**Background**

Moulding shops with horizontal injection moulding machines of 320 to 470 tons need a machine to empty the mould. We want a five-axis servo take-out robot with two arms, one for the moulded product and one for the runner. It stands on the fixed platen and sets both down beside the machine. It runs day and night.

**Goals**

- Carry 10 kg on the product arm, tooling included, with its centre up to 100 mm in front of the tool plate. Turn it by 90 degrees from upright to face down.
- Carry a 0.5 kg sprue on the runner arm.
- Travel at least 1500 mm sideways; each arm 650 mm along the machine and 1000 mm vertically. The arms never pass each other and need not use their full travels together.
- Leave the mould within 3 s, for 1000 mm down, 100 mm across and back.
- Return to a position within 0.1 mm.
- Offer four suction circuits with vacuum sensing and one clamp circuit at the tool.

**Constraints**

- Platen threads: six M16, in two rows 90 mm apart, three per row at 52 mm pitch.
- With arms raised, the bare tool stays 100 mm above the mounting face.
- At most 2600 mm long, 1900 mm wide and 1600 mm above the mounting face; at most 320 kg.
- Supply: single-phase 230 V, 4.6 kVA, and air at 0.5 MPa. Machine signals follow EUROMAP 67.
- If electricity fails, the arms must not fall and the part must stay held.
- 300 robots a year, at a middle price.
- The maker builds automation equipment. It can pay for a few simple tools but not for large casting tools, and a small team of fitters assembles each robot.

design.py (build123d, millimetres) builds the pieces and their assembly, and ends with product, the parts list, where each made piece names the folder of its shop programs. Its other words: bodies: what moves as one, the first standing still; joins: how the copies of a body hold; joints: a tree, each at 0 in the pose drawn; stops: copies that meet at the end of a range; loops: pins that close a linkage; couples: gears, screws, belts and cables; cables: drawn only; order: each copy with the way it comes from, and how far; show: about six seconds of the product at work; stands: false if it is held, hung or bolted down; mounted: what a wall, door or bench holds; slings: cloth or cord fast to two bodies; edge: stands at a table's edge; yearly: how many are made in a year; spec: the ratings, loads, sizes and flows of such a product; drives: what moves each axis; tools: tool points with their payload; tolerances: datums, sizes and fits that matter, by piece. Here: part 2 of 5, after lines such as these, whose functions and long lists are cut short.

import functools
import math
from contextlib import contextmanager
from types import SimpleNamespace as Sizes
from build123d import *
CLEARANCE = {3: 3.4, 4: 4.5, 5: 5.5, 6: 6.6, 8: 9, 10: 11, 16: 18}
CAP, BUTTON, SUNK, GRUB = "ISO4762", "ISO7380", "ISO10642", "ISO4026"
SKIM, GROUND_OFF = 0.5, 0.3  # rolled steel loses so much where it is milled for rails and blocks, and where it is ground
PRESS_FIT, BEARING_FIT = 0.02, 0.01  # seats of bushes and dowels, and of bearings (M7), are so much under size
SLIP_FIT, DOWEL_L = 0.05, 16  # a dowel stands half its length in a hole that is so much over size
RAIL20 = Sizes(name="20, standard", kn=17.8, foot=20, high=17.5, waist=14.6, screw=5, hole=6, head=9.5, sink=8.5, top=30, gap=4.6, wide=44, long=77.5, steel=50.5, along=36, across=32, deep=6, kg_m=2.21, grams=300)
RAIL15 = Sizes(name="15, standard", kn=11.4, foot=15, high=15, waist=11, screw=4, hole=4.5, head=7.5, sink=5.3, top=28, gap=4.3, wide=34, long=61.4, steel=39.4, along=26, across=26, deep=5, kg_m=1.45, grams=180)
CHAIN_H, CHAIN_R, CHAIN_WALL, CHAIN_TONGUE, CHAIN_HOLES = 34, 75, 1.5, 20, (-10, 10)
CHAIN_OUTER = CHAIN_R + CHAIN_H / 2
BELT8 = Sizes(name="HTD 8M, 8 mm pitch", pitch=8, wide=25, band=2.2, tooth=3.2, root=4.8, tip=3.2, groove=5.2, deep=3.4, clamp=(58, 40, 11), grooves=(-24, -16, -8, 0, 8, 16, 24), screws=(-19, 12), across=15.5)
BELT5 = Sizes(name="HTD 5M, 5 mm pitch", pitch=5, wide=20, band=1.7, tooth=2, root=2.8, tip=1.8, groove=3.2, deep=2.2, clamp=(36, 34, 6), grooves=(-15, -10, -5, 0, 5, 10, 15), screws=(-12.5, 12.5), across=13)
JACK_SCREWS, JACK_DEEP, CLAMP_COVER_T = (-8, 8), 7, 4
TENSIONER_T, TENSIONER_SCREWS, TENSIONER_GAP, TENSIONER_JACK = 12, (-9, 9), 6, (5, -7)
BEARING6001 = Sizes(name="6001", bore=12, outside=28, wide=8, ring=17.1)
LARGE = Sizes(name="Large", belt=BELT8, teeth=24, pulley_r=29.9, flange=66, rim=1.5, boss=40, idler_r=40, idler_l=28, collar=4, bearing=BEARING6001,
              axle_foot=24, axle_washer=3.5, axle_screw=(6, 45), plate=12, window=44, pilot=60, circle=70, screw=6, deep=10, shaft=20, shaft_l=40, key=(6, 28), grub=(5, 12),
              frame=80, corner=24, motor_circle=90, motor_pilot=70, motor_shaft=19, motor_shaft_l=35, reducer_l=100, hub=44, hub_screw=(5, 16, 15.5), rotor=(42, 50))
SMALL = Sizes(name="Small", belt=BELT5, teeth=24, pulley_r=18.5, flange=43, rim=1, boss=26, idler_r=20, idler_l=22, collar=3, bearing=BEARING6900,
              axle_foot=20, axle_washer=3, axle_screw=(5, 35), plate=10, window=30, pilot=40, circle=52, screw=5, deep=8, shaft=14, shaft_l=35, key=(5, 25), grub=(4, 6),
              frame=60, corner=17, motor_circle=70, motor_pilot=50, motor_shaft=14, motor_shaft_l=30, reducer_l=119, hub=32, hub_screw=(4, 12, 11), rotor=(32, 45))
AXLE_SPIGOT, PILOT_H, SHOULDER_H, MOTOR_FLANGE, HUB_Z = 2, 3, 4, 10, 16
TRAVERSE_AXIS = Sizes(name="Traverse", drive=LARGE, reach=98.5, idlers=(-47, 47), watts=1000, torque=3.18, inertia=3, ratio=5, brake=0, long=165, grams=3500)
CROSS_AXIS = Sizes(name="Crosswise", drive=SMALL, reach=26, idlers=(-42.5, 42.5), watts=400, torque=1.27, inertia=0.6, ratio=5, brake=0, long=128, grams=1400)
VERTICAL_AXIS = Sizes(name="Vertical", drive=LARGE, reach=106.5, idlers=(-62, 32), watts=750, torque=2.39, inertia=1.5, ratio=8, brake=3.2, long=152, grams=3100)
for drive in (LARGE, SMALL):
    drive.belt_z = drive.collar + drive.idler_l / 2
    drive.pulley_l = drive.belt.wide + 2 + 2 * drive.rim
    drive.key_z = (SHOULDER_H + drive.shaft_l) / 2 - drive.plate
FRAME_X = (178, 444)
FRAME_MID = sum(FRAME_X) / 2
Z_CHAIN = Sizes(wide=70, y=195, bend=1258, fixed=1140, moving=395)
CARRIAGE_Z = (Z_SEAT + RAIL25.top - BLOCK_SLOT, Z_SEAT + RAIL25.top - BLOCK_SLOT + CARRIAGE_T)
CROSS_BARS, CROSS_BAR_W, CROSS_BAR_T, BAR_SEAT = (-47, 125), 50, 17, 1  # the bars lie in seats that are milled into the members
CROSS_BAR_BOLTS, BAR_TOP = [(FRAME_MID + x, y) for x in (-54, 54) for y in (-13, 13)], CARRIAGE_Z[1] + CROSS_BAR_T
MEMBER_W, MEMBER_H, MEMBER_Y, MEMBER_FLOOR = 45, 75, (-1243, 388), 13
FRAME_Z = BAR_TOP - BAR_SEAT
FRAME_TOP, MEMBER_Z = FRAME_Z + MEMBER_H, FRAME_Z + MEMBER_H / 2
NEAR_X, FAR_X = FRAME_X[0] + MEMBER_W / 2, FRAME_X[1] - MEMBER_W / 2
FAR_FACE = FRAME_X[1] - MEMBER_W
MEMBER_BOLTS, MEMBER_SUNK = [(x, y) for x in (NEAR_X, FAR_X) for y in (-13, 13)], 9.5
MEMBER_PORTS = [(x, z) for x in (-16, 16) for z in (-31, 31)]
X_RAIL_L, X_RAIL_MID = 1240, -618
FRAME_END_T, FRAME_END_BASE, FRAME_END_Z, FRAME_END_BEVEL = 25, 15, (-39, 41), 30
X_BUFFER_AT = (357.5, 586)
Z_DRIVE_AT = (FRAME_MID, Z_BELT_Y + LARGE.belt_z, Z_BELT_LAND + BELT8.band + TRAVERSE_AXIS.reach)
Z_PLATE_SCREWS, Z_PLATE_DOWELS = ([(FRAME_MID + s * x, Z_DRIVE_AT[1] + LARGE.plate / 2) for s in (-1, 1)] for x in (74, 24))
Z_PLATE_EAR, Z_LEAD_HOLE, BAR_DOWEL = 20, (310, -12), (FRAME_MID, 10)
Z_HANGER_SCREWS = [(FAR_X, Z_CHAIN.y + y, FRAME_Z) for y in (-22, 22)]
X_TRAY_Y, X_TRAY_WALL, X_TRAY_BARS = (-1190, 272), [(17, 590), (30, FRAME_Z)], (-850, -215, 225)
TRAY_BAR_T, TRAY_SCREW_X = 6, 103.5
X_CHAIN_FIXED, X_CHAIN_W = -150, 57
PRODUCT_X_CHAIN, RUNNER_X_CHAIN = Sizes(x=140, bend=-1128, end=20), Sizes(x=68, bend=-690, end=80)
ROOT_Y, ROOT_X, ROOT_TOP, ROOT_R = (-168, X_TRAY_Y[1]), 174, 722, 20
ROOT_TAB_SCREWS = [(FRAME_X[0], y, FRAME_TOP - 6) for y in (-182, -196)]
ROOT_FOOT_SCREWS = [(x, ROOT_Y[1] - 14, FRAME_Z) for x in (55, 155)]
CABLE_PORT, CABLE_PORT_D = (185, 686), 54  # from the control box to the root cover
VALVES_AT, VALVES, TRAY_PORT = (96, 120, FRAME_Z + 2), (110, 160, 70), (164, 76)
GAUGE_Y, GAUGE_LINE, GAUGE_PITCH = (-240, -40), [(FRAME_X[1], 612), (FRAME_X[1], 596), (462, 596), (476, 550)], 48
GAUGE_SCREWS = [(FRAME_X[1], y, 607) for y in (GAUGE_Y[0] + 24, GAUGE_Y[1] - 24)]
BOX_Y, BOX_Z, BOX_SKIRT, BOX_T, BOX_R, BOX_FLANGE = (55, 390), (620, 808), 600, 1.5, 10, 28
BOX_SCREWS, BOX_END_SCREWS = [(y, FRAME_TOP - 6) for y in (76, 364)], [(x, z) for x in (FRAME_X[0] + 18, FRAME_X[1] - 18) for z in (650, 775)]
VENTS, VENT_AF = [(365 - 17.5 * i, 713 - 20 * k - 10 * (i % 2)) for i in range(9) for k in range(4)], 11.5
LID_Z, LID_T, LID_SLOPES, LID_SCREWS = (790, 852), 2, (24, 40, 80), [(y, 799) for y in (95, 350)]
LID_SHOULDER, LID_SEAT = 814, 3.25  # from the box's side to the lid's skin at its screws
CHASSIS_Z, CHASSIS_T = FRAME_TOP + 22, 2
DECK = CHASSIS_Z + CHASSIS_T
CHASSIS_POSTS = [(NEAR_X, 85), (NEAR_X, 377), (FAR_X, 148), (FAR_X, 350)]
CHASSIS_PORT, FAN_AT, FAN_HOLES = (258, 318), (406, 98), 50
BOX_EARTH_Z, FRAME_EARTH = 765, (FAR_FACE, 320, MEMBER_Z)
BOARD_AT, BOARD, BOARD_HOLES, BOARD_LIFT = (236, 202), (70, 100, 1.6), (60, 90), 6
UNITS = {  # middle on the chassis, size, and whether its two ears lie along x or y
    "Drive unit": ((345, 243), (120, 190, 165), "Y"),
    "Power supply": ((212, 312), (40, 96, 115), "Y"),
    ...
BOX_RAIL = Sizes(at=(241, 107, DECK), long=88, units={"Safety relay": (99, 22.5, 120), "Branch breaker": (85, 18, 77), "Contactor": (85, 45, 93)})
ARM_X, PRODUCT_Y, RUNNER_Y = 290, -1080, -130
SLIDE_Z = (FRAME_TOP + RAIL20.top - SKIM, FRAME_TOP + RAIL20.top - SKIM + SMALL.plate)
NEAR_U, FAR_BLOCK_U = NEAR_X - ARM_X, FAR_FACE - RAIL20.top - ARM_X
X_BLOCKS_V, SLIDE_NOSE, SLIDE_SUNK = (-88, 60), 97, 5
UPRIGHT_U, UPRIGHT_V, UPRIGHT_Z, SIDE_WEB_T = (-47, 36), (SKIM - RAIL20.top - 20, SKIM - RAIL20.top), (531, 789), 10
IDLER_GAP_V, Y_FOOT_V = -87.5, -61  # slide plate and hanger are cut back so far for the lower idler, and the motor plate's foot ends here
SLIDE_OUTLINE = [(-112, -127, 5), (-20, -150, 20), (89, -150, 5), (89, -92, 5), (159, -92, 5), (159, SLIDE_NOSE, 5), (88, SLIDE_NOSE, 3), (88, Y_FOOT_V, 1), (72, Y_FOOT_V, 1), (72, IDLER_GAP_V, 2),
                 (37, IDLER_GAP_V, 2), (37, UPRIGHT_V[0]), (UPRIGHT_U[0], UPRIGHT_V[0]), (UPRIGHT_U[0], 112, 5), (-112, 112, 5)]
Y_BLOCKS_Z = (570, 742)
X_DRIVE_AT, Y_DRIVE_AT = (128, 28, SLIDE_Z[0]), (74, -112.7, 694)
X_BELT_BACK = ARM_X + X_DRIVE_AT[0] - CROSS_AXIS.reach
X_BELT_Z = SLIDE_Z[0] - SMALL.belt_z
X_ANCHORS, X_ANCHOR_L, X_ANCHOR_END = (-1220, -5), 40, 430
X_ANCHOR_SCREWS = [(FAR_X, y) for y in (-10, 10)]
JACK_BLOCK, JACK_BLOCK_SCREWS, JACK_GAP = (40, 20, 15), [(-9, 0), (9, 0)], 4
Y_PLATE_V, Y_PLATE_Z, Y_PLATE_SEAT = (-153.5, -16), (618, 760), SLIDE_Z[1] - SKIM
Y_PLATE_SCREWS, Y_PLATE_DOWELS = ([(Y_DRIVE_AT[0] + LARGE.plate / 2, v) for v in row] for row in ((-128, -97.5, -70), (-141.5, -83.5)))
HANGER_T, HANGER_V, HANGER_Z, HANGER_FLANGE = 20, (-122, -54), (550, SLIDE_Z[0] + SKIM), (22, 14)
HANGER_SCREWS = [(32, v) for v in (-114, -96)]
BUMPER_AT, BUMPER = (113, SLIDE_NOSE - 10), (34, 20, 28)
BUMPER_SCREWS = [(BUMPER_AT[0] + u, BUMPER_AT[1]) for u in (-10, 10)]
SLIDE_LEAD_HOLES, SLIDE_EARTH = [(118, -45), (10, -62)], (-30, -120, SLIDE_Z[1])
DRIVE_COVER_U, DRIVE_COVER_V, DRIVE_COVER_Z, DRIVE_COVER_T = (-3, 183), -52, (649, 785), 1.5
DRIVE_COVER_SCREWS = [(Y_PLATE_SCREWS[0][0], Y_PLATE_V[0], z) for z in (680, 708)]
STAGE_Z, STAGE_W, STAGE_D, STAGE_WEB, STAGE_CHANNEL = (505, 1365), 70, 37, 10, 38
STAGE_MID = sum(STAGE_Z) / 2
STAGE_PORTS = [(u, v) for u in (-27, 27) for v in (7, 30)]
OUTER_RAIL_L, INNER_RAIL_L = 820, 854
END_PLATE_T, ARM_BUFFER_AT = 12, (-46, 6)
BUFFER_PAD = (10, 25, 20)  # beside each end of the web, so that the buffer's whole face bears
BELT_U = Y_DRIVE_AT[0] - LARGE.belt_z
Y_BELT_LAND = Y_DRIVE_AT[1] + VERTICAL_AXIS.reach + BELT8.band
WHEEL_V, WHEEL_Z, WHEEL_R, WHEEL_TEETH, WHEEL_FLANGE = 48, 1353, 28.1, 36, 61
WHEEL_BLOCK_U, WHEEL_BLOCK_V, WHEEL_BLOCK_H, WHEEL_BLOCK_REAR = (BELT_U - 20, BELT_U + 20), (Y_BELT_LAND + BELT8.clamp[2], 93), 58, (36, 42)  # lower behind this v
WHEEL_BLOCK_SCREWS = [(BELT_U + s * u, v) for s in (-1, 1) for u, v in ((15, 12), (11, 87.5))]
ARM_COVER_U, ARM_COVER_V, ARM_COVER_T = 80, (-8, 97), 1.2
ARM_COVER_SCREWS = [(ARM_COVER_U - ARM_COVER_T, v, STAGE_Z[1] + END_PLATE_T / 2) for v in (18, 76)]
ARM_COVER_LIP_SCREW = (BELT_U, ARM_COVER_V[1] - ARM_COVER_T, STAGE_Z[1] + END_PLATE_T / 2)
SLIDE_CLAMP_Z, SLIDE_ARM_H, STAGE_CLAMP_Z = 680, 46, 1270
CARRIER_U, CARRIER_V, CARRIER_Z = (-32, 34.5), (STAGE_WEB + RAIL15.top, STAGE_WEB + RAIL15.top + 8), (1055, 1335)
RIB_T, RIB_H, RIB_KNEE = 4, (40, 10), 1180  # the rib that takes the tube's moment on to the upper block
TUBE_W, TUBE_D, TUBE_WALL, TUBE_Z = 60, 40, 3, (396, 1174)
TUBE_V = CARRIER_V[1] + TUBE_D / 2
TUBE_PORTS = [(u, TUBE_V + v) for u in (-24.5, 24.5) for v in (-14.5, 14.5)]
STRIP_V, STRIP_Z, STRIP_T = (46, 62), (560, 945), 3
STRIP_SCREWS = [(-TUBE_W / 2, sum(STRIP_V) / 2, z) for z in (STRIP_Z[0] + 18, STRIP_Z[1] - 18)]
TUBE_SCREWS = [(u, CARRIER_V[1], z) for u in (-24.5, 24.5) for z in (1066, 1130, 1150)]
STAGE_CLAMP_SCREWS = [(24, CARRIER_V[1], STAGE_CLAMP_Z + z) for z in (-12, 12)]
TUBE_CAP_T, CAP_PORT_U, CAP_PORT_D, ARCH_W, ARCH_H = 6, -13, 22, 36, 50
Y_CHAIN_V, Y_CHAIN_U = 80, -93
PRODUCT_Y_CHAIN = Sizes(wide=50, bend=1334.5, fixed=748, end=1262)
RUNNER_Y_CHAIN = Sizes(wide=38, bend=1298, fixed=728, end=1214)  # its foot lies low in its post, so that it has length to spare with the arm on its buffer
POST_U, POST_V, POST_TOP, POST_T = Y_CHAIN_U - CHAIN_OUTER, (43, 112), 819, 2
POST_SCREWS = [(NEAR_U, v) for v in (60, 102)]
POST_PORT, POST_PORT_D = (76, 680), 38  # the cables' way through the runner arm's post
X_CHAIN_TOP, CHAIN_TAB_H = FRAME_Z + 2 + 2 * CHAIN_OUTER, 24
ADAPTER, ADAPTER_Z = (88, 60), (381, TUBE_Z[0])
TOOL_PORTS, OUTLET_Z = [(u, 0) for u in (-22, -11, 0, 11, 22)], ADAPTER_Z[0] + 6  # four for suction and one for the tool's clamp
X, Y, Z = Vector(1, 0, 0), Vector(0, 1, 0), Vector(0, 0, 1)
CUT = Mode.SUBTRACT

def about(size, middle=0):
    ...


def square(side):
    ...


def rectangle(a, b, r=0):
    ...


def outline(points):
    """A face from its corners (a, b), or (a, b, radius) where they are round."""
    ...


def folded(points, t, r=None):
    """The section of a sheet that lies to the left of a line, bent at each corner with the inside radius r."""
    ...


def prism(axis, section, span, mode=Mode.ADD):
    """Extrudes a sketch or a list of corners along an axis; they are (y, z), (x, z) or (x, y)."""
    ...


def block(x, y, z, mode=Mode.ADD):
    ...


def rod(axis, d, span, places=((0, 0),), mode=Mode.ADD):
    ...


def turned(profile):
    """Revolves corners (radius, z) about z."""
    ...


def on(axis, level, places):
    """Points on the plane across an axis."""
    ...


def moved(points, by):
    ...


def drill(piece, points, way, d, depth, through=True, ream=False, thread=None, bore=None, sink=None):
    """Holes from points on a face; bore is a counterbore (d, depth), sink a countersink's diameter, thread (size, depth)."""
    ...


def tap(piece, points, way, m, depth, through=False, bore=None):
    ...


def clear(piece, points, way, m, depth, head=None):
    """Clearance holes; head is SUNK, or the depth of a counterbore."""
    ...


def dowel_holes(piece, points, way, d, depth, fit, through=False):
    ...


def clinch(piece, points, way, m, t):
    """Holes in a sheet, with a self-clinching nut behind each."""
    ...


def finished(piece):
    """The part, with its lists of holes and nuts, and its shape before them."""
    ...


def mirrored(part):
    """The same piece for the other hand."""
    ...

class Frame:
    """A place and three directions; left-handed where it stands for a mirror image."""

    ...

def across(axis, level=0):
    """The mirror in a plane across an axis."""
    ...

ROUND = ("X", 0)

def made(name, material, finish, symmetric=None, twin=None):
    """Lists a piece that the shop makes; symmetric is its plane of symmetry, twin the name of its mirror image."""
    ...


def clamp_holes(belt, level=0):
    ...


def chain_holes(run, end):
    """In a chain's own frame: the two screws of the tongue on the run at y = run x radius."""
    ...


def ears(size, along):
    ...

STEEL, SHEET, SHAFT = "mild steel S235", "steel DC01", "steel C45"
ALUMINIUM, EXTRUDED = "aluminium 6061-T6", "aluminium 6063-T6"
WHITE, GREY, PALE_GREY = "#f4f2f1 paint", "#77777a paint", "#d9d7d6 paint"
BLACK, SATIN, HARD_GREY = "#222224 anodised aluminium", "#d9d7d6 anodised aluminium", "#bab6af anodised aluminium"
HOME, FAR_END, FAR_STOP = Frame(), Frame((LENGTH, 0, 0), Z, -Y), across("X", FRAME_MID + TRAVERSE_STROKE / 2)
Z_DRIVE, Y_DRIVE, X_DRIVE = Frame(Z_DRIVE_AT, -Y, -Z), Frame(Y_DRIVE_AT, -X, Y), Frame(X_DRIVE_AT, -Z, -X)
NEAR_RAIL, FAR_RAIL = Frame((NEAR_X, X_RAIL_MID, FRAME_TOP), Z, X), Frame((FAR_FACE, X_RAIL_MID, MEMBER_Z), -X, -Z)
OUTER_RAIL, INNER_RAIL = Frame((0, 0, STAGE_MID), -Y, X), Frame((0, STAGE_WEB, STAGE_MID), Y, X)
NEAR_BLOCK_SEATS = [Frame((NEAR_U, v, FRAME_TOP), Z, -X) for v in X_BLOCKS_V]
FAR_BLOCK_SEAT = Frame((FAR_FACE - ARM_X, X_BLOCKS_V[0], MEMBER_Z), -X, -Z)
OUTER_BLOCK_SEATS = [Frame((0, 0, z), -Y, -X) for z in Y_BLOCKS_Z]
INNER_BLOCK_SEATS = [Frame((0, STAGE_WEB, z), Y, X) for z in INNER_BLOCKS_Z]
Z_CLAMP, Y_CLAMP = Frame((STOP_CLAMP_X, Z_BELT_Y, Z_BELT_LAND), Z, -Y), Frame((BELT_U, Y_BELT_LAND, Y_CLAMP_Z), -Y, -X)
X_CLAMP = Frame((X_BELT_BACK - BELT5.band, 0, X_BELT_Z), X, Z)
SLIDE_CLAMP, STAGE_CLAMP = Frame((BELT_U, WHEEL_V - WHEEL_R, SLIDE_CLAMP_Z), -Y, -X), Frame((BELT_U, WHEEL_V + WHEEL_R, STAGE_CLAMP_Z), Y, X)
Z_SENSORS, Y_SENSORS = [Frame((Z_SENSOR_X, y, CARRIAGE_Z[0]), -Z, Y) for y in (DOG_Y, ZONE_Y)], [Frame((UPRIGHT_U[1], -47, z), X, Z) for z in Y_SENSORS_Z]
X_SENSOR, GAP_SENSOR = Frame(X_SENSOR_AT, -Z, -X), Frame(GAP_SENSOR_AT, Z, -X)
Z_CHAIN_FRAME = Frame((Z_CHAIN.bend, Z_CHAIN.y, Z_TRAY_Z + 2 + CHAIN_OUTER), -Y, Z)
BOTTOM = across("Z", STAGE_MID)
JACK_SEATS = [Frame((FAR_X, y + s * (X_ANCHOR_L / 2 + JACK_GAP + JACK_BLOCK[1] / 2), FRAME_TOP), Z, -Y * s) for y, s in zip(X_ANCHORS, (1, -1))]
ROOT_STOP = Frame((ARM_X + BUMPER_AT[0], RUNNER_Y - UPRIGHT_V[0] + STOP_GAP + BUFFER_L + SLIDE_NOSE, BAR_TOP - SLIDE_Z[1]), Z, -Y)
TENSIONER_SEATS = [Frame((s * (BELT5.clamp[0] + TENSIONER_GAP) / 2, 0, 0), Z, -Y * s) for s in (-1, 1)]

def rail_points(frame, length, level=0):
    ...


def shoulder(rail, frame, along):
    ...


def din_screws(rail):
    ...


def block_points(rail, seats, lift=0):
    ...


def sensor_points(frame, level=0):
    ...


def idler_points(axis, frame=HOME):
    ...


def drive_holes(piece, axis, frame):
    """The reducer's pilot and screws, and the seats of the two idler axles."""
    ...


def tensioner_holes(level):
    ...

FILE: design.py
@made("Cross bar", STEEL, "zinc steel")
def make_cross_bar():
    with BuildPart() as p:
        block(FRAME_X, about(CROSS_BAR_W), (CARRIAGE_Z[1], BAR_TOP))
        clear(p, on("Z", BAR_TOP, CROSS_BAR_BOLTS), -Z, 8, CROSS_BAR_T)
        clear(p, on("Z", CARRIAGE_Z[1], MEMBER_BOLTS), Z, 8, CROSS_BAR_T, MEMBER_SUNK)
        for_stop = ROOT_STOP.points(on("Z", SLIDE_Z[1] - CROSS_BAR_T, BUMPER_SCREWS))  # both bars have the buffer block's holes, so that they are one piece
        clear(p, moved(for_stop, -Y * CROSS_BARS[0]), Z, 5, CROSS_BAR_T, SUNK)
        dowel_holes(p, [(x, 0, BAR_TOP) for x in (NEAR_X, FAR_X)], -Z, 6, CROSS_BAR_T, -PRESS_FIT, True)
        dowel_holes(p, [(*BAR_DOWEL, BAR_TOP)], -Z, 6, CROSS_BAR_T, SLIP_FIT, True)
    return finished(p)


@made("Traverse motor plate", ALUMINIUM, "aluminium")
def make_traverse_motor_plate():
    (x, face, z), seat = Z_DRIVE_AT, CARRIAGE_Z[1]
    half = [(83, seat), (83, seat + Z_PLATE_EAR), (64, seat + Z_PLATE_EAR, 4), (64, z + 15, 10), (40, z + 42, 10)]
    with BuildPart() as p:
        prism("Y", [(x + a, *rest) for a, *rest in half] + [(x - a, *rest) for a, *rest in half[::-1]], (face, face + LARGE.plate))
        drive_holes(p, TRAVERSE_AXIS, Z_DRIVE)
        clear(p, on("Z", seat, Z_PLATE_SCREWS), Z, 6, Z_PLATE_EAR)
        dowel_holes(p, on("Z", seat, Z_PLATE_DOWELS), Z, 6, DOWEL_L / 2 + 2, SLIP_FIT)
    return finished(p)


def member_section(x):
    """The crosswise members' extrusion, with thick walls for the screws of rail and cross bars."""
    w, h = MEMBER_W / 2 - 5, MEMBER_H / 2
    half = [(w, MEMBER_FLOOR - h, 7), (w, -14, 2), (w - 5, -9, 2), (w - 5, 9, 2), (w, 14, 2), (w, h - 10, 7)]
    with BuildSketch() as section:
        with Locations((x, MEMBER_Z)):
            RectangleRounded(MEMBER_W, MEMBER_H, 2)
            add(outline(half + [(-a, b, r) for a, b, r in half[::-1]]), mode=CUT)
    return section.sketch


def member(piece, x, rail):
    """What both members have: the rail's shoulder and screws, and seats for the cross bars."""
    prism("Y", member_section(x), MEMBER_Y)
    shoulder(RAIL20, rail, [(y - X_RAIL_MID) * rail.x.Y for y in (MEMBER_Y[0], X_RAIL_MID + X_RAIL_L / 2)])
    for bar in CROSS_BARS:
        block(about(MEMBER_W, x), about(CROSS_BAR_W + 2, bar), (FRAME_Z, BAR_TOP), CUT)
    for y, way in zip(MEMBER_Y, (Y, -Y)):
        tap(piece, on("Y", y, moved(MEMBER_PORTS, (x, MEMBER_Z))), way, 5, 13)
    tap(piece, rail_points(rail, X_RAIL_L), -rail.z, 5, 10, True)
    tap(piece, [(x, bar + y, BAR_TOP) for bar in CROSS_BARS for a, y in MEMBER_BOLTS if a == x], Z, 8, MEMBER_FLOOR - BAR_SEAT, True)
    dowel_holes(piece, [(x, bar, BAR_TOP) for bar in CROSS_BARS], Z, 6, MEMBER_FLOOR - BAR_SEAT, SLIP_FIT, True)
    tap(piece, on("Z", FRAME_TOP, [post for post in CHASSIS_POSTS if post[0] == x]), -Z, 5, 10, True)


@made("Near member", EXTRUDED, WHITE)
def make_near_member():
    with BuildPart() as p:
        member(p, NEAR_X, NEAR_RAIL)
        tap(p, [(NEAR_X + x, y, FRAME_Z) for y in X_TRAY_BARS for x in (-7, 7)], Z, 5, MEMBER_FLOOR, True)
        tap(p, ROOT_TAB_SCREWS + on("X", FRAME_X[0], BOX_SCREWS), X, 4, 9)
    return finished(p)


@made("Far member", EXTRUDED, WHITE)
def make_far_member():
    with BuildPart() as p:
        member(p, FAR_X, FAR_RAIL)
        tap(p, [(x, anchor + y, FRAME_TOP) for anchor in X_ANCHORS for x, y in X_ANCHOR_SCREWS], -Z, 6, 10, True)
        tap(p, [at for seat in JACK_SEATS for at in seat.points(on("Z", 0, JACK_BLOCK_SCREWS))], -Z, 5, 10, True)
        tap(p, Z_HANGER_SCREWS, Z, 6, MEMBER_FLOOR, True)
        tap(p, [FRAME_EARTH], X, 4, 10, True)
        tap(p, GAUGE_SCREWS + on("X", FRAME_X[1], BOX_SCREWS), -X, 4, 9)
    return finished(p)


FRAME_END_SCREWS = [(middle - FRAME_MID + x, z) for middle in (NEAR_X, FAR_X) for x, z in MEMBER_PORTS]


@made("Frame end plate", ALUMINIUM, WHITE)
def make_frame_end_plate():
    half, (low, high), rise = (FRAME_X[1] - FRAME_X[0]) / 2, FRAME_END_Z, FRAME_END_T - FRAME_END_BASE
    run = rise / math.tan(math.radians(FRAME_END_BEVEL))
    with BuildPart() as p:
        prism("Y", rectangle((-half, half), FRAME_END_Z, 2), (-FRAME_END_T, 0))
        for z, inward in ((low, 1), (high, -1)):
            prism("X", [(-FRAME_END_BASE, z), (-FRAME_END_T, z + inward * run), (-FRAME_END_T, z)], (-half, half), CUT)
            for x in (-half, half):  # the corners are sunk for the screws
                prism("Y", rectangle(about(96, x), about(36, z), 9), (-FRAME_END_T, -FRAME_END_BASE), CUT)
        prism("Y", rectangle(about(140), about(34, (low + high) / 2), 4), (-FRAME_END_T, 2 - FRAME_END_T), CUT)
        clear(p, on("Y", -FRAME_END_BASE, FRAME_END_SCREWS), Y, 5, FRAME_END_BASE, 5.5)
        tap(p, [(X_BUFFER_AT[0] - FRAME_MID, 0, X_BUFFER_AT[1] - MEMBER_Z)], -Y, 6, 12)
    return finished(p)


@made("Belt anchor", ALUMINIUM, "aluminium")
def make_belt_anchor():
    low, high = about(BELT5.clamp[1] + 2, X_BELT_Z)
    with BuildPart() as p:
        prism("Y", [(X_BELT_BACK, low), (FAR_FACE - 0.5, low), (FAR_FACE - 0.5, FRAME_TOP), (X_ANCHOR_END, FRAME_TOP), (X_ANCHOR_END, FRAME_TOP + 12), (X_BELT_BACK + 16, FRAME_TOP + 12),
                    (X_BELT_BACK + 16, high), (X_BELT_BACK, high)], about(X_ANCHOR_L))
        for x, y in X_ANCHOR_SCREWS:  # slots to tighten the belt
            prism("Z", rectangle(about(6.6, x), about(13, y), 3.3), (FRAME_TOP, FRAME_TOP + 12), CUT)
        tap(p, X_CLAMP.points(clamp_holes(BELT5, BELT5.band)), X, 4, 10)
    return finished(p)


@made("Jack block", STEEL, "zinc steel")
def make_jack_block():
    """Its set screw pushes a belt anchor outward, and its top trips a slide's home switch."""
    w, d, h = JACK_BLOCK
    with BuildPart() as p:
        block(about(w), about(d), (0, h))
        clear(p, on("Z", h, JACK_BLOCK_SCREWS), -Z, 5, h, SUNK)
        tap(p, [(0, -d / 2, h / 2)], Y, 6, d, True)
    return finished(p)


@made("Traverse chain hanger", STEEL, GREY)
def make_traverse_chain_hanger():
    with BuildPart() as p:
        prism("Z", rectangle((Z_CHAIN.moving - CHAIN_TONGUE, FRAME_X[1]), about(Z_CHAIN.wide, Z_CHAIN.y), 3), (FRAME_Z - 6, FRAME_Z))
        clear(p, moved(Z_HANGER_SCREWS, -Z * 6), Z, 6, 6, SUNK)
        clear(p, Z_CHAIN_FRAME.points(chain_holes(1, Z_CHAIN.bend - Z_CHAIN.moving)), Z, 4, 6)
    return finished(p)


@made("Tray bar", STEEL, WHITE)
def make_tray_bar():
    with BuildPart() as p:
        prism("Z", rectangle((25, FRAME_X[0] + MEMBER_W), about(30), 3), (FRAME_Z - TRAY_BAR_T, FRAME_Z))
        clear(p, [(NEAR_X + x, 0, FRAME_Z) for x in (-7, 7)], -Z, 5, TRAY_BAR_T)
        tap(p, [(TRAY_SCREW_X, y, FRAME_Z) for y in (-8, 8)], -Z, 4, TRAY_BAR_T, True)
    return finished(p)


X_TRAY_SCREWS = [(TRAY_SCREW_X, bar + y, FRAME_Z + 2) for bar in X_TRAY_BARS for y in (-8, 8)]


@made("Crosswise tray", SHEET, WHITE)
def make_crosswise_tray():
    with BuildPart() as p:
        prism("Y", folded(X_TRAY_WALL + [(FRAME_X[0] - 0.5, FRAME_Z)], 2), X_TRAY_Y)
        clear(p, X_TRAY_SCREWS, -Z, 4, 2)
        clear(p, ROOT_FOOT_SCREWS + [(chain.x + x, X_CHAIN_FIXED + CHAIN_TONGUE / 2, FRAME_Z) for chain in (PRODUCT_X_CHAIN, RUNNER_X_CHAIN) for x in CHAIN_HOLES], Z, 4, 2)
        clinch(p, moved(on("Z", 0, ears(VALVES, "Y")), VALVES_AT), -Z, 4, 2)
        drill(p, on("Z", FRAME_Z, [TRAY_PORT]), Z, 18, 2)
    return finished(p)


@made("Root cover", SHEET, WHITE)
def make_root_cover():
    (x, z), (y, port), r = X_TRAY_WALL[0], CABLE_PORT, CABLE_PORT_D / 2 - 1
    with BuildPart() as p:
        prism("Y", folded([(ROOT_X, FRAME_TOP + 2), (ROOT_X, ROOT_TOP), (x, ROOT_TOP), (x, z + 1)], 1.5, (1.5, ROOT_R - 1.5)), ROOT_Y)
        prism("X", [(y - r, FRAME_TOP), (y + r, FRAME_TOP), (y + r, port + r, r), (y - r, port + r, r)], about(6, ROOT_X), CUT)  # open below, so that the cover lifts off the cables
    return finished(p)


def root_end_top():
    """The corners of an end wall that lie in the root cover."""
    return [(ROOT_X - 1.5, ROOT_TOP - 1.5, 1.5), (X_TRAY_WALL[0][0] + 1.5, ROOT_TOP - 1.5, ROOT_R - 1.5), (X_TRAY_WALL[0][0] + 1.5, X_TRAY_WALL[0][1] + 2)]


@made("Root front wall", SHEET, WHITE)
def make_root_front_wall():
    y, low, tab = ROOT_Y[0], FRAME_Z + CHAIN_H + 6, FRAME_TOP
    with BuildPart() as p:
        prism("Y", root_end_top() + [(23, low), (ROOT_X - 1.5, low)], (y, y + 2))
        prism("Z", folded([(FRAME_X[0], y - 36), (FRAME_X[0], y + 2), (ROOT_X - 10, y + 2)], 2), (low, tab))
        clear(p, ROOT_TAB_SCREWS, -X, 4, 2)
    return finished(p)


@made("Root rear wall", SHEET, WHITE)
def make_root_rear_wall():
    y, floor = ROOT_Y[1], FRAME_Z + 2
    with BuildPart() as p:
        prism("Y", root_end_top() + [(32, floor + 4), (ROOT_X - 1.5, floor + 4)], (y - 2, y))
        prism("X", folded([(y - 24, floor), (y, floor), (y, floor + 20)], 2), (34, ROOT_X - 1.5))
        clinch(p, moved(ROOT_FOOT_SCREWS, Z * 2), Z, 4, 2)
    return finished(p)


GAUGE_DOWN = (Vector(GAUGE_LINE[3][0], 0, GAUGE_LINE[3][1]) - Vector(GAUGE_LINE[2][0], 0, GAUGE_LINE[2][1])).normalized()
GAUGE_OUT = GAUGE_DOWN.cross(Y)
GAUGE_SEATS = [Frame(Vector(GAUGE_LINE[2][0], sum(GAUGE_Y) / 2 + (k - 1.5) * GAUGE_PITCH, GAUGE_LINE[2][1]) + GAUGE_DOWN * 24 + GAUGE_OUT * 1.5, GAUGE_OUT, -GAUGE_DOWN) for k in range(4)]
GAUGE_HOLES = [(-10, 0, 0), (10, 0, 0)]


@made("Gauge panel", SHEET, WHITE)
def make_gauge_panel():
    with BuildPart() as p:
        prism("Y", folded(GAUGE_LINE, 1.5), GAUGE_Y)
        clear(p, GAUGE_SCREWS, X, 4, 1.5)
        clear(p, [at for seat in GAUGE_SEATS for at in seat.points(GAUGE_HOLES)], -GAUGE_OUT, 3, 1.5)
        drill(p, [seat.at for seat in GAUGE_SEATS], -GAUGE_OUT, 9, 1.5)
    return finished(p)


# ======================================================================== control box

def box_side(piece, x, out):
    """A side of the control box at x, which faces out (1 or -1): flanges at both ends, a skirt on the member and a field of vents."""
    skin, r = x + out * BOX_T, BOX_R
    line = [(skin - out * BOX_FLANGE, BOX_Y[0]), (skin, BOX_Y[0]), (skin, BOX_Y[1]), (skin - out * BOX_FLANGE, BOX_Y[1])]
    prism("Z", folded(line[::out], BOX_T, r), BOX_Z)
    block((x, skin), (BOX_Y[0] + r + 3, BOX_Y[1] - r - 3), (BOX_SKIRT, BOX_Z[0]))
    corner = VENT_AF / math.sqrt(3)
    hexagon = outline([(corner * math.sin(math.radians(a)), corner * math.cos(math.radians(a))) for a in range(0, 360, 60)])
    prism("X", Sketch([Pos(*at) * hexagon for at in VENTS]), about(10, x), CUT)
    clear(piece, on("X", x, BOX_SCREWS), X * out, 4, BOX_T)
    clinch(piece, on("X", skin, LID_SCREWS), -X * out, 3, BOX_T)
    for y, way in zip(BOX_Y, (Y, -Y)):
        clear(piece, on("Y", y, [at for at in BOX_END_SCREWS if abs(at[0] - x) < BOX_FLANGE]), way, 4, BOX_T)


@made("Box near side", SHEET, WHITE)
def make_box_near_side():
    with BuildPart() as p:
        box_side(p, FRAME_X[0], -1)
        drill(p, on("X", FRAME_X[0], [CABLE_PORT]), -X, CABLE_PORT_D, BOX_T)
    return finished(p)


@made("Box far side", SHEET, WHITE)
def make_box_far_side():
    with BuildPart() as p:
        box_side(p, FRAME_X[1], 1)
    return finished(p)


def box_end(front):
    with BuildPart() as p:
        prism("Y", rectangle((FRAME_X[0] + BOX_R, FRAME_X[1] - BOX_R), BOX_Z, 2), (0, 2))
        if front:  # a notch over the traverse reducer
            rod("Y", LARGE.frame + 6, (0, 2), [(Z_DRIVE_AT[0], Z_DRIVE_AT[2])], CUT)
        clinch(p, on("Y", 0 if front else 2, BOX_END_SCREWS), Y if front else -Y, 4, 2)
    return finished(p)


@made("Box front", SHEET, WHITE)
def make_box_front():
    return box_end(True)


@made("Box rear", SHEET, WHITE)
def make_box_rear():
    return box_end(False)


def lid_body(out, untrimmed=0):
    """The hipped lid's inside, grown by out; untrimmed is how much longer its skirt is drawn."""
    x, y, (side, front, rear) = (FRAME_X[0] - BOX_T, FRAME_X[1] + BOX_T), BOX_Y, LID_SLOPES
    grown = lambda a, b, by: (a - by, b + by)
    flare = 1.6 + out + 1.3 * untrimmed / (LID_SHOULDER - LID_Z[0])
    rows = [(LID_Z[0] - untrimmed, grown(*x, flare), grown(*y, flare)), (LID_SHOULDER + out / 2, grown(*x, 0.3 + out), grown(*y, 0.3 + out)),
            (LID_Z[1] - LID_T + out, grown(x[0] + side, x[1] - side, out / 2), grown(y[0] + front, y[1] - rear, out / 3))]
    with BuildPart() as body:
        loft([Plane.XY.offset(z) * outline(rectangle(a, b)) for z, a, b in rows], ruled=True)
        fillet([e for e in body.edges() if e.center().Z > LID_Z[0] + 1], BOX_R + BOX_T + out)
    return body.part


@made("Box lid", "ABS", "#f4f2f1 plastic")
def make_box_lid():
    with BuildPart() as p:
        add(lid_body(LID_T))
        add(lid_body(0), mode=CUT)
        for x, way in ((FRAME_X[0] - 6, X), (FRAME_X[1] + 6, -X)):
            clear(p, on("X", x, LID_SCREWS), way, 3, 5)
    return finished(p)


def unit_screws(name):
    at, size, along = UNITS[name]
    return moved(ears(size, along), at)


BOARD_SCREWS = [(x, y) for x in about(BOARD_HOLES[0]) for y in about(BOARD_HOLES[1])]


@made("Chassis", SHEET, "zinc steel")
def make_chassis():
    with BuildPart() as p:
        prism("Z", rectangle((FRAME_X[0] + 4, FRAME_X[1] - 4), (BOX_Y[0] + 6, BOX_Y[1] - 6), 6), (CHASSIS_Z, DECK))
        for y in range(-24, 25, 8):  # the fan's grille
            prism("Z", rectangle(about(2 * round(math.sqrt(28 ** 2 - y ** 2)), FAN_AT[0]), about(5.5, FAN_AT[1] + y), 2.75), (CHASSIS_Z, DECK), CUT)
        clear(p, on("Z", DECK, CHASSIS_POSTS), -Z, 5, CHASSIS_T)
        drill(p, on("Z", DECK, [CHASSIS_PORT]), -Z, 40, CHASSIS_T)
        x, y, _ = Z_DRIVE.point(Vector(hub_screw_seat(LARGE)).rotate(Axis.Z, 180))
        drill(p, [(x, y, DECK)], -Z, 10, CHASSIS_T)  # for the key that clamps the traverse motor's shaft
        clinch(p, on("Z", DECK, [at for name in UNITS for at in unit_screws(name)] + moved(square(FAN_HOLES), FAN_AT) + din_screws(BOX_RAIL)), -Z, 4, CHASSIS_T)
        clinch(p, on("Z", DECK, moved(BOARD_SCREWS, BOARD_AT)), -Z, 3, CHASSIS_T)
    return finished(p)


@made("Output board", "FR4", "green plastic")
def make_output_board():
    with BuildPart() as p:
        block(about(BOARD[0]), about(BOARD[1]), (0, BOARD[2]))
        drill(p, on("Z", 0, BOARD_SCREWS), Z, 3.2, BOARD[2])
    return finished(p)


# ======================================================================== idlers

def idler(drive):
    b, r, long = drive.bearing, drive.idler_r, drive.idler_l
    seat, waist = (b.outside - BEARING_FIT) / 2, b.outside / 2 - 2
    with BuildPart() as p:
        turned([(seat + 0.4, 0), (r - 0.5, 0), (r, 0.5), (r, long - 0.5), (r - 0.5, long), (seat + 0.4, long), (seat, long - 0.4), (seat, long - b.wide), (waist, long - b.wide),
                (waist, b.wide), (seat, b.wide), (seat, 0.4)])
    return finished(p)


def idler_axle(drive):
    """Its spigot centres in the plate and its foot takes the belt's moment; it ends under the bearing's face, so that the washer clamps the inner rings."""
    r, hole, ring = drive.bearing.bore / 2, CLEARANCE[drive.axle_screw[0]] / 2, int(drive.bearing.ring) / 2
    low, step, top = 0.3 - AXLE_SPIGOT, drive.collar - 1, drive.collar + drive.idler_l - 0.5
    with BuildPart() as p:
        turned([(hole, low), (r - 0.3, low), (r, low + 0.3), (r, 0), (drive.axle_foot / 2, 0), (drive.axle_foot / 2, step), (ring, step), (ring, drive.collar), (r, drive.collar),
                (r, top - 0.5), (r - 0.5, top), (hole, top)])
    return finished(p)


@made("Large idler", ALUMINIUM, "aluminium", ROUND)
def make_large_idler():
    return idler(LARGE)


@made("Small idler", ALUMINIUM, "aluminium", ROUND)
def make_small_idler():
    return idler(SMALL)


@made("Large idler axle", SHAFT, "blackened steel", ROUND)
def make_large_idler_axle():
    return idler_axle(LARGE)


@made("Small idler axle", SHAFT, "blackened steel", ROUND)
def make_small_idler_axle():
    return idler_axle(SMALL)

# ======================================================================== arm slides

def slide_plate(with_switch):
    (low, top), under = SLIDE_Z, HANGER_Z[1]
    with BuildPart() as p:
        prism("Z", SLIDE_OUTLINE, SLIDE_Z)
        block(about(RAIL20.wide + 2, NEAR_U), (-150, 150), (low, under), CUT)
        block((HANGER_FLANGE[0] - 1, 88), (-150, UPRIGHT_V[0]), (low, under), CUT)
        prism("Z", rectangle(about(LARGE.plate + 6, Y_PLATE_SCREWS[0][0]), (-160, UPRIGHT_V[0]), 8.5), (Y_PLATE_SEAT, top), CUT)
        drive_holes(p, CROSS_AXIS, X_DRIVE)
        clear(p, block_points(RAIL20, NEAR_BLOCK_SEATS, top - under), -Z, 5, top - low, SLIDE_SUNK)
        clear(p, on("Z", under, Y_PLATE_SCREWS), Z, 6, top - under, SUNK)
        dowel_holes(p, on("Z", Y_PLATE_SEAT, Y_PLATE_DOWELS), -Z, 5, Y_PLATE_SEAT - low, -PRESS_FIT, True)
        clear(p, on("Z", top, HANGER_SCREWS), -Z, 6, top - low)
        clear(p, on("Z", low, BUMPER_SCREWS), Z, 5, top - low, SUNK)
        tap(p, on("Z", top, POST_SCREWS), -Z, 5, top - low, True)
        tap(p, sensor_points(X_SENSOR), Z, 3, top - low, True)
        if with_switch:
            tap(p, sensor_points(GAP_SENSOR), -Z, 3, top - low, True)
        tap(p, [SLIDE_EARTH], -Z, 4, top - low, True)
        clear(p, on("Z", top, SLIDE_LEAD_HOLES), -Z, 6, top - low)
    return finished(p)


@made("Product slide plate", STEEL, GREY, twin="Runner slide plate")
def make_product_slide_plate():
    return slide_plate(False)


@made("Runner slide plate", STEEL, GREY)
def make_runner_slide_plate():
    return mirrored(slide_plate(True))


SLIDE_CLAMP_SCREWS = [(29, UPRIGHT_V[0], SLIDE_CLAMP_Z + z) for z in about(SLIDE_ARM_H - 16)]


@made("Product upright", STEEL, GREY, twin="Runner upright")
def make_product_upright():
    thick = UPRIGHT_V[1] - UPRIGHT_V[0]
    with BuildPart() as p:
        prism("Y", rectangle(UPRIGHT_U, UPRIGHT_Z), UPRIGHT_V)
        prism("Y", rectangle(about(40), (627, 702), 12), UPRIGHT_V, CUT)
        block(about(RAIL20.wide + 2), (UPRIGHT_V[1] - SKIM, UPRIGHT_V[1]), UPRIGHT_Z, CUT)
        clear(p, block_points(RAIL20, OUTER_BLOCK_SEATS, thick - SKIM), Y, 5, thick, 9)
        drill(p, [(u, UPRIGHT_V[0], z + a) for u in about(RAIL20.across) for z in Y_BLOCKS_Z for a in (-6, 6)], Y, 4, 6, through=False)
        clear(p, SLIDE_CLAMP_SCREWS, Y, 6, thick)
        tap(p, [at for seat in Y_SENSORS for at in sensor_points(seat)], -X, 3, 9)
    return finished(p)


@made("Runner upright", STEEL, GREY)
def make_runner_upright():
    return mirrored(make_product_upright())


@made("Upright web", STEEL, GREY, ("X", UPRIGHT_U[0] + SIDE_WEB_T / 2))
def make_upright_web():
    span = (UPRIGHT_U[0], UPRIGHT_U[0] + SIDE_WEB_T)
    with BuildPart() as p:
        prism("X", rectangle((UPRIGHT_V[1], 40), UPRIGHT_Z), span)
        prism("X", rectangle((-20, 28), (668, 765), 5), span, CUT)
    return finished(p)


@made("Buffer pad", STEEL, GREY, ROUND)
def make_buffer_pad():
    with BuildPart() as p:
        Box(*BUFFER_PAD)
    return finished(p)


@made("Product motor plate", STEEL, GREY, twin="Runner motor plate")
def make_product_motor_plate():
    (back, front), (low, top), seat, toe = Y_PLATE_V, Y_PLATE_Z, Y_PLATE_SEAT, Y_FOOT_V + 1
    with BuildPart() as p:
        prism("X", [(back, seat), (toe, seat), (toe, low, 10), (front, low, 10), (front, top, 5), (-60, top, 20), (-90, 738, 20), (back, 738, 5)], (Y_DRIVE_AT[0], Y_DRIVE_AT[0] + LARGE.plate))
        drive_holes(p, VERTICAL_AXIS, Y_DRIVE)
        tap(p, on("Z", seat, Y_PLATE_SCREWS), Z, 6, 12)
        dowel_holes(p, on("Z", seat, Y_PLATE_DOWELS), Z, 5, DOWEL_L / 2 + 1.5, SLIP_FIT)
        tap(p, DRIVE_COVER_SCREWS, Y, 4, 8)
    return finished(p)


@made("Runner motor plate", STEEL, GREY)
def make_runner_motor_plate():
    return mirrored(make_product_motor_plate())


@made("Block hanger", ALUMINIUM, GREY, twin="Block hanger mirrored")
def make_block_hanger():
    (tip, thick), face, (low, top) = HANGER_FLANGE, FAR_BLOCK_U - HANGER_T, HANGER_Z
    _, v, z = idler_points(VERTICAL_AXIS, Y_DRIVE)[0]
    r = v - IDLER_GAP_V
    with BuildPart() as p:
        prism("Y", [(face, low), (FAR_BLOCK_U, low), (FAR_BLOCK_U, top), (tip, top), (tip, top - thick), (face, top - thick, 12)], HANGER_V)
        prism("X", [(v - r, top), (v - r, z - r, r), (v, z - r), (v, top)], (tip, FAR_BLOCK_U), CUT)
        clear(p, block_points(RAIL20, [FAR_BLOCK_SEAT], HANGER_T), X, 5, HANGER_T)
        tap(p, on("Z", top, HANGER_SCREWS), -Z, 6, thick, True)
    return finished(p)


@made("Block hanger mirrored", ALUMINIUM, GREY)
def make_block_hanger_mirrored():
    return mirrored(make_block_hanger())


@made("Buffer block", ALUMINIUM, GREY, ("X", BUMPER_AT[0]))
def make_buffer_block():
    (u, v), (w, d, h) = BUMPER_AT, BUMPER
    with BuildPart() as p:
        block(about(w, u), about(d, v), (SLIDE_Z[1], SLIDE_Z[1] + h))
        tap(p, on("Z", SLIDE_Z[1], BUMPER_SCREWS), Z, 5, 12)
        tap(p, [(u, v + d / 2, SLIDE_Z[1] + h / 2)], -Y, 6, d, True)
    return finished(p)


@made("Product drive cover", SHEET, WHITE, twin="Runner drive cover")
def make_product_drive_cover():
    t, (left, right), (low, top) = DRIVE_COVER_T, DRIVE_COVER_U, DRIVE_COVER_Z
    face = Y_PLATE_V[0] - t
    with BuildPart() as p:
        prism("X", folded([(DRIVE_COVER_V, top), (face, top), (face, low)], t), (left + 2 * t + 0.5, right - 2 * t))
        prism("Z", folded([(left, -95), (left, face), (left + 20, face)], t), (SLIDE_Z[1] + 1, top - 2 * t - 0.5))
        prism("Y", folded([(right, top - 32), (right, top), (right - 20, top)], t), (face + 2 * t + 0.5, DRIVE_COVER_V))
        clear(p, DRIVE_COVER_SCREWS, -Y, 4, t)
    return finished(p)


@made("Runner drive cover", SHEET, WHITE)
def make_runner_drive_cover():
    return mirrored(make_product_drive_cover())


def y_chain_screws(chain):
    return [(POST_U, Y_CHAIN_V + v, chain.fixed - CHAIN_TONGUE / 2) for v in CHAIN_HOLES]


def x_chain_screws(chain, way):
    return [(chain.x - ARM_X + u, chain.end - way * CHAIN_TONGUE / 2, X_CHAIN_TOP) for u in CHAIN_HOLES]


def chain_post(with_tab):
    """Stands on the slide and carries the foot of the arm's chain; on the product arm its tab takes the crosswise chain."""
    t, skin, seat = POST_T, POST_U - POST_T, SLIDE_Z[1]
    with BuildPart() as p:
        prism("Y", folded([(skin, POST_TOP), (skin, seat), (NEAR_U + 9, seat)], t), (POST_V[0] + 2 * t, POST_V[1]))
        prism("Z", folded([(skin, POST_V[1]), (skin, POST_V[0]), (skin + 81, POST_V[0])], t), (X_CHAIN_TOP + 2 * t, POST_TOP))
        if with_tab:
            prism("X", folded([(5, X_CHAIN_TOP), (POST_V[0] + t, X_CHAIN_TOP), (POST_V[0] + t, POST_TOP)], t), about(X_CHAIN_W, PRODUCT_X_CHAIN.x - ARM_X))
            for z in (702, 714):  # for cable ties
                prism("X", rectangle((55, 104), about(6, z), 3), (skin, POST_U), CUT)
        else:
            drill(p, on("X", POST_U, [POST_PORT]), -X, POST_PORT_D, t)
        clear(p, on("Z", seat, POST_SCREWS), Z, 5, t)
        clear(p, y_chain_screws(PRODUCT_Y_CHAIN if with_tab else RUNNER_Y_CHAIN), -X, 4, t)
        if with_tab:
            clear(p, x_chain_screws(PRODUCT_X_CHAIN, -1), Z, 4, t)
    return finished(p)


@made("Product chain post", SHEET, WHITE)
def make_product_chain_post():
    return chain_post(True)


@made("Runner chain post", SHEET, WHITE)
def make_runner_chain_post():
    return mirrored(chain_post(False))


@made("Runner chain tab", SHEET, WHITE)
def make_runner_chain_tab():
    skin = POST_U - POST_T
    with BuildPart() as p:
        prism("Y", folded([(RUNNER_X_CHAIN.x - ARM_X - X_CHAIN_W / 2, X_CHAIN_TOP), (skin, X_CHAIN_TOP), (skin, X_CHAIN_TOP + CHAIN_TAB_H)], POST_T), (58, 102))
        clear(p, x_chain_screws(RUNNER_X_CHAIN, 1), Z, 4, POST_T)
    return mirrored(finished(p))


@made("Slide belt arm", ALUMINIUM, "aluminium", ("Z", SLIDE_CLAMP_Z))
def make_slide_belt_arm():
    """Holds the doubling belt's outer run to the slide."""
    u, back, end, seat, foot = UPRIGHT_U[1], WHEEL_V - WHEEL_R - BELT5.band, BELT_U + BELT5.clamp[1] / 2, UPRIGHT_V[1], RAIL20.wide / 2 + 1
    with BuildPart() as p:
        prism("Z", [(foot, seat), (u + 5, seat), (u + 5, back - 14, 5.5), (end, back - 14), (end, back), (u, back), (u, -7, 5.5), (foot, -7)], about(SLIDE_ARM_H, SLIDE_CLAMP_Z))
        tap(p, moved(SLIDE_CLAMP_SCREWS, Y * (seat - UPRIGHT_V[0])), Y, 6, 16)
        tap(p, SLIDE_CLAMP.points(clamp_holes(BELT5, BELT5.band)), -Y, 4, 10)
    return finished(p)


# ======================================================================== first stage

def stage_section():
    """Two boxes on a web: the outer rail lies on the web's face, the inner rail in the channel."""
    with BuildSketch() as section:
        add(outline([(-STAGE_W / 2, 0, 2), (STAGE_W / 2, 0, 2), (STAGE_W / 2, STAGE_D, 2), (STAGE_CHANNEL / 2, STAGE_D, 1), (STAGE_CHANNEL / 2, STAGE_WEB, 2),
                     (-STAGE_CHANNEL / 2, STAGE_WEB, 2), (-STAGE_CHANNEL / 2, STAGE_D, 1), (-STAGE_W / 2, STAGE_D, 2)]))
        with Locations(*[(s * (STAGE_W + STAGE_CHANNEL) / 4, STAGE_D / 2) for s in (-1, 1)]):
            RectangleRounded(8, 13, 2, mode=CUT)
        with Locations((-17, 0), (17, 0), (-STAGE_W / 2, STAGE_D / 2), (STAGE_W / 2, STAGE_D / 2)):
            Circle(1.2, mode=CUT)
    return section.sketch


@made("First stage", EXTRUDED, WHITE, ("Z", STAGE_MID))
def make_first_stage():
    with BuildPart() as p:
        prism("Z", stage_section(), STAGE_Z)
        for rail, frame in ((RAIL20, OUTER_RAIL), (RAIL15, INNER_RAIL)):
            shoulder(rail, frame, about(STAGE_Z[1] - STAGE_Z[0]))
        tap(p, rail_points(OUTER_RAIL, OUTER_RAIL_L), Y, 5, STAGE_WEB, True)
        tap(p, rail_points(INNER_RAIL, INNER_RAIL_L), -Y, 4, STAGE_WEB, True)
        for z, way in zip(STAGE_Z, (Z, -Z)):
            tap(p, on("Z", z, STAGE_PORTS), way, 5, 15)
    return finished(p)


Y_JACK_SCREWS = [(BELT_U + u, Y_BELT_LAND + JACK_DEEP) for u in JACK_SCREWS]


@made("Stage end plate", ALUMINIUM, BLACK, twin="Stage end plate mirrored")
def make_stage_end_plate():
    low, top, right, rear = STAGE_Z[1], STAGE_Z[1] + END_PLATE_T, ARM_COVER_U - ARM_COVER_T, ARM_COVER_V[1] - ARM_COVER_T
    with BuildPart() as p:
        prism("Z", [(-57, ARM_COVER_V[0], 3), (right, ARM_COVER_V[0], 2), (right, rear, 2), (WHEEL_BLOCK_U[0], rear, 2), (WHEEL_BLOCK_U[0], STAGE_D), (-57, STAGE_D, 3)], (low, top))
        prism("Z", rectangle(about(27, BELT_U), about(60, WHEEL_V), 2), (low, top), CUT)
        clear(p, on("Z", top, STAGE_PORTS + WHEEL_BLOCK_SCREWS), -Z, 5, END_PLATE_T, SUNK)
        clear(p, on("Z", top, Y_JACK_SCREWS), -Z, 4, END_PLATE_T, SUNK)
        tap(p, on("Z", top, [ARM_BUFFER_AT]), -Z, 6, END_PLATE_T, True)
        tap(p, ARM_COVER_SCREWS, -X, 3, 6)
        tap(p, [ARM_COVER_LIP_SCREW], -Y, 3, 6)
    return finished(p)


@made("Stage end plate mirrored", ALUMINIUM, BLACK)
def make_stage_end_plate_mirrored():
    return mirrored(make_stage_end_plate())


@made("Wheel block", ALUMINIUM, BLACK, ("X", BELT_U))
def make_wheel_block():
    span, (step, rear_h) = (STAGE_Z[1] - WHEEL_BLOCK_H, STAGE_Z[1]), WHEEL_BLOCK_REAR
    with BuildPart() as p:
        block(WHEEL_BLOCK_U, WHEEL_BLOCK_V, span)
        block(WHEEL_BLOCK_U, (step, WHEEL_BLOCK_V[1]), (span[0], span[1] - rear_h), CUT)  # room for the tensioners when the arm overruns
        prism("Z", rectangle(about(28, BELT_U), about(67, WHEEL_V), 6.5), span, CUT)
        for u, way in zip(WHEEL_BLOCK_U, (X, -X)):
            drill(p, [(u, WHEEL_V, WHEEL_Z)], way, BEARING6001.bore - PRESS_FIT, 6, ream=True)
        tap(p, on("Z", STAGE_Z[1], WHEEL_BLOCK_SCREWS), -Z, 5, 10)
        tap(p, Y_CLAMP.points(clamp_holes(BELT8, -BELT8.clamp[2])), Y, 4, 9.5)
    return finished(p)


@made("Arm cover", SHEET, WHITE, ("Z", STAGE_MID))
def make_arm_cover():
    t, (front, rear), long = ARM_COVER_T, ARM_COVER_V, STAGE_Z[1] - STAGE_Z[0] + 2 * END_PLATE_T
    with BuildPart() as p:
        prism("Z", folded([(ARM_COVER_U, front + 2 * t), (ARM_COVER_U, rear), (ARM_COVER_U - 37, rear)], t), about(long, STAGE_MID))
        prism("Z", folded([(ARM_COVER_U - 8, front), (ARM_COVER_U, front), (ARM_COVER_U, front + 20)], t), about(long - 144, STAGE_MID))
        for end in (HOME, BOTTOM):
            clear(p, end.points(ARM_COVER_SCREWS), X, 3, t)
            clear(p, end.points([ARM_COVER_LIP_SCREW]), Y, 3, t)
    return finished(p)


# ======================================================================== second stage

@made("Stage carrier", STEEL, PALE_GREY, twin="Stage carrier mirrored")
def make_stage_carrier():
    thick = CARRIER_V[1] - CARRIER_V[0]
    with BuildPart() as p:
        prism("Y", rectangle(CARRIER_U, CARRIER_Z, 3), CARRIER_V)
        clear(p, block_points(RAIL15, INNER_BLOCK_SEATS, thick), -Y, 4, thick, SUNK)
        clear(p, moved(TUBE_SCREWS, -Y * thick), Y, 5, thick, SUNK)
        tap(p, STAGE_CLAMP_SCREWS, -Y, 5, thick, True)
    return finished(p)


@made("Stage carrier mirrored", STEEL, PALE_GREY)
def make_stage_carrier_mirrored():
    return mirrored(make_stage_carrier())


@made("Carrier rib", STEEL, PALE_GREY, ("X", CARRIER_U[1] - RIB_T / 2))
def make_carrier_rib():
    v, low, top = CARRIER_V[1], CARRIER_Z[0] + 3, CARRIER_Z[1] - 3
    with BuildPart() as p:
        prism("X", [(v, low), (v + RIB_H[0], low, 10), (v + RIB_H[0], RIB_KNEE, 50), (v + RIB_H[1], top, 3), (v, top)], (CARRIER_U[1] - RIB_T, CARRIER_U[1]))
    return finished(p)


def tube_section():
    w, d, boss = TUBE_W / 2, TUBE_D / 2, 12
    quarter = [(w - TUBE_WALL, d - boss, 1), (w - 11, d - boss, 4), (w - 11, d - TUBE_WALL, 1)]
    half = quarter + [(-a, b, r) for a, b, r in quarter[::-1]]
    with BuildSketch() as section:
        with Locations((0, TUBE_V)):
            RectangleRounded(TUBE_W, TUBE_D, 2)
            add(outline(half + [(-a, -b, r) for a, b, r in half]), mode=CUT)
            with Locations(*[(s * u, v) for s in (-1, 1) for u, v in ((9, -d), (w, 0), (w, 10))]):
                Circle(0.8, mode=CUT)
    return section.sketch


@made("Second stage", EXTRUDED, SATIN, ("X", 0))
def make_second_stage():
    face = TUBE_V + TUBE_D / 2
    with BuildPart() as p:
        prism("Z", tube_section(), TUBE_Z)
        arch = [(-ARCH_W / 2, TUBE_Z[0]), (ARCH_W / 2, TUBE_Z[0]), (ARCH_W / 2, TUBE_Z[0] + ARCH_H, ARCH_W / 2), (-ARCH_W / 2, TUBE_Z[0] + ARCH_H, ARCH_W / 2)]
        prism("Y", arch, (face - TUBE_WALL, face), CUT)  # the way to the air lines' fittings
        tap(p, TUBE_SCREWS, Y, 5, 9)
        for side in (HOME, across("X")):  # the strip goes on either side, so that one tube serves both arms
            tap(p, side.points(STRIP_SCREWS), side.x, 4, 7)
        for z, way in zip(TUBE_Z, (Z, -Z)):
            tap(p, on("Z", z, TUBE_PORTS), way, 5, 13)
    return finished(p)


@made("Stage strip", ALUMINIUM, SATIN, ("Y", sum(STRIP_V) / 2))
def make_stage_strip():
    with BuildPart() as p:
        block((-TUBE_W / 2 - STRIP_T, -TUBE_W / 2), STRIP_V, STRIP_Z)
        clear(p, STRIP_SCREWS, -X, 4, STRIP_T)
    return finished(p)


@made("Second stage cap", ALUMINIUM, SATIN, ("Z", TUBE_Z[1] + TUBE_CAP_T / 2))
def make_second_stage_cap():
    span = (TUBE_Z[1], TUBE_Z[1] + TUBE_CAP_T)
    with BuildPart() as p:
        prism("Z", rectangle((-42, TUBE_W / 2 - 0.5), (CARRIER_V[1] + 0.5, 106), 3), span)
        drill(p, [(CAP_PORT_U, TUBE_V, span[1])], -Z, CAP_PORT_D, TUBE_CAP_T)
        clear(p, on("Z", span[1], TUBE_PORTS), -Z, 5, TUBE_CAP_T)
    return finished(p)


HEAD_U = Y_CHAIN_U + CHAIN_OUTER


@made("Product chain head", SHEET, PALE_GREY, twin="Runner chain head")
def make_product_chain_head():
    seat = TUBE_Z[1] + TUBE_CAP_T
    with BuildPart() as p:
        prism("Y", folded([(HEAD_U, PRODUCT_Y_CHAIN.end + 30), (HEAD_U, seat), (TUBE_W / 2 - 0.5, seat)], 2), (CARRIER_V[1] + 0.5, 106))
        for z in (seat + 40, seat + 52):  # for cable ties
            prism("X", rectangle((55, 98), about(6, z), 3), (HEAD_U, HEAD_U + 2), CUT)
        clear(p, on("Z", seat, [at for at in TUBE_PORTS if at[0] > 0]), Z, 5, 2)
        clear(p, [(HEAD_U, Y_CHAIN_V + v, chain.end - CHAIN_TONGUE / 2) for chain in (PRODUCT_Y_CHAIN, RUNNER_Y_CHAIN) for v in CHAIN_HOLES], X, 4, 2)
    return finished(p)


@made("Runner chain head", SHEET, PALE_GREY)
def make_runner_chain_head():
    return mirrored(make_product_chain_head())


STAGE_ARM_TOP = WHEEL_V + WHEEL_R + BELT5.band + 8


@made("Stage belt arm", ALUMINIUM, WHITE, ("Z", STAGE_CLAMP_Z))
def make_stage_belt_arm():
    """Holds both ends of the doubling belt to the second stage."""
    back, end, long = WHEEL_V + WHEEL_R + BELT5.band, BELT_U + BELT5.clamp[1] / 2, BELT5.clamp[0]
    with BuildPart() as p:
        block((17, TUBE_W / 2), (CARRIER_V[1], STAGE_ARM_TOP), about(long, STAGE_CLAMP_Z))
        half = [(17, long / 2, 0), (39, long / 2, 6.5), (39, long + TENSIONER_GAP / 2, 0), (end, long + TENSIONER_GAP / 2, 0)]
        prism("Y", [(u, STAGE_CLAMP_Z + z, r) for u, z, r in half] + [(u, STAGE_CLAMP_Z - z, r) for u, z, r in half[::-1]], (back, STAGE_ARM_TOP))
        clear(p, on("Y", STAGE_ARM_TOP, [(u, z) for u, _, z in STAGE_CLAMP_SCREWS]), -Y, 5, STAGE_ARM_TOP - CARRIER_V[1], 6.8)
        tap(p, [at for seat in TENSIONER_SEATS for at in (STAGE_CLAMP * seat).points(tensioner_holes(BELT5.band + 8))], -Y, 4, 8, True)
    return finished(p)


# ======================================================================== wrist

AIR_WAYS = [((u, v), (math.copysign(ADAPTER[0] / 2, u), v, OUTLET_Z), -X * math.copysign(1, u)) if abs(u) > 20 else ((u, v), (u, ADAPTER[1] / 2, OUTLET_Z), -Y) for u, v in TOOL_PORTS]
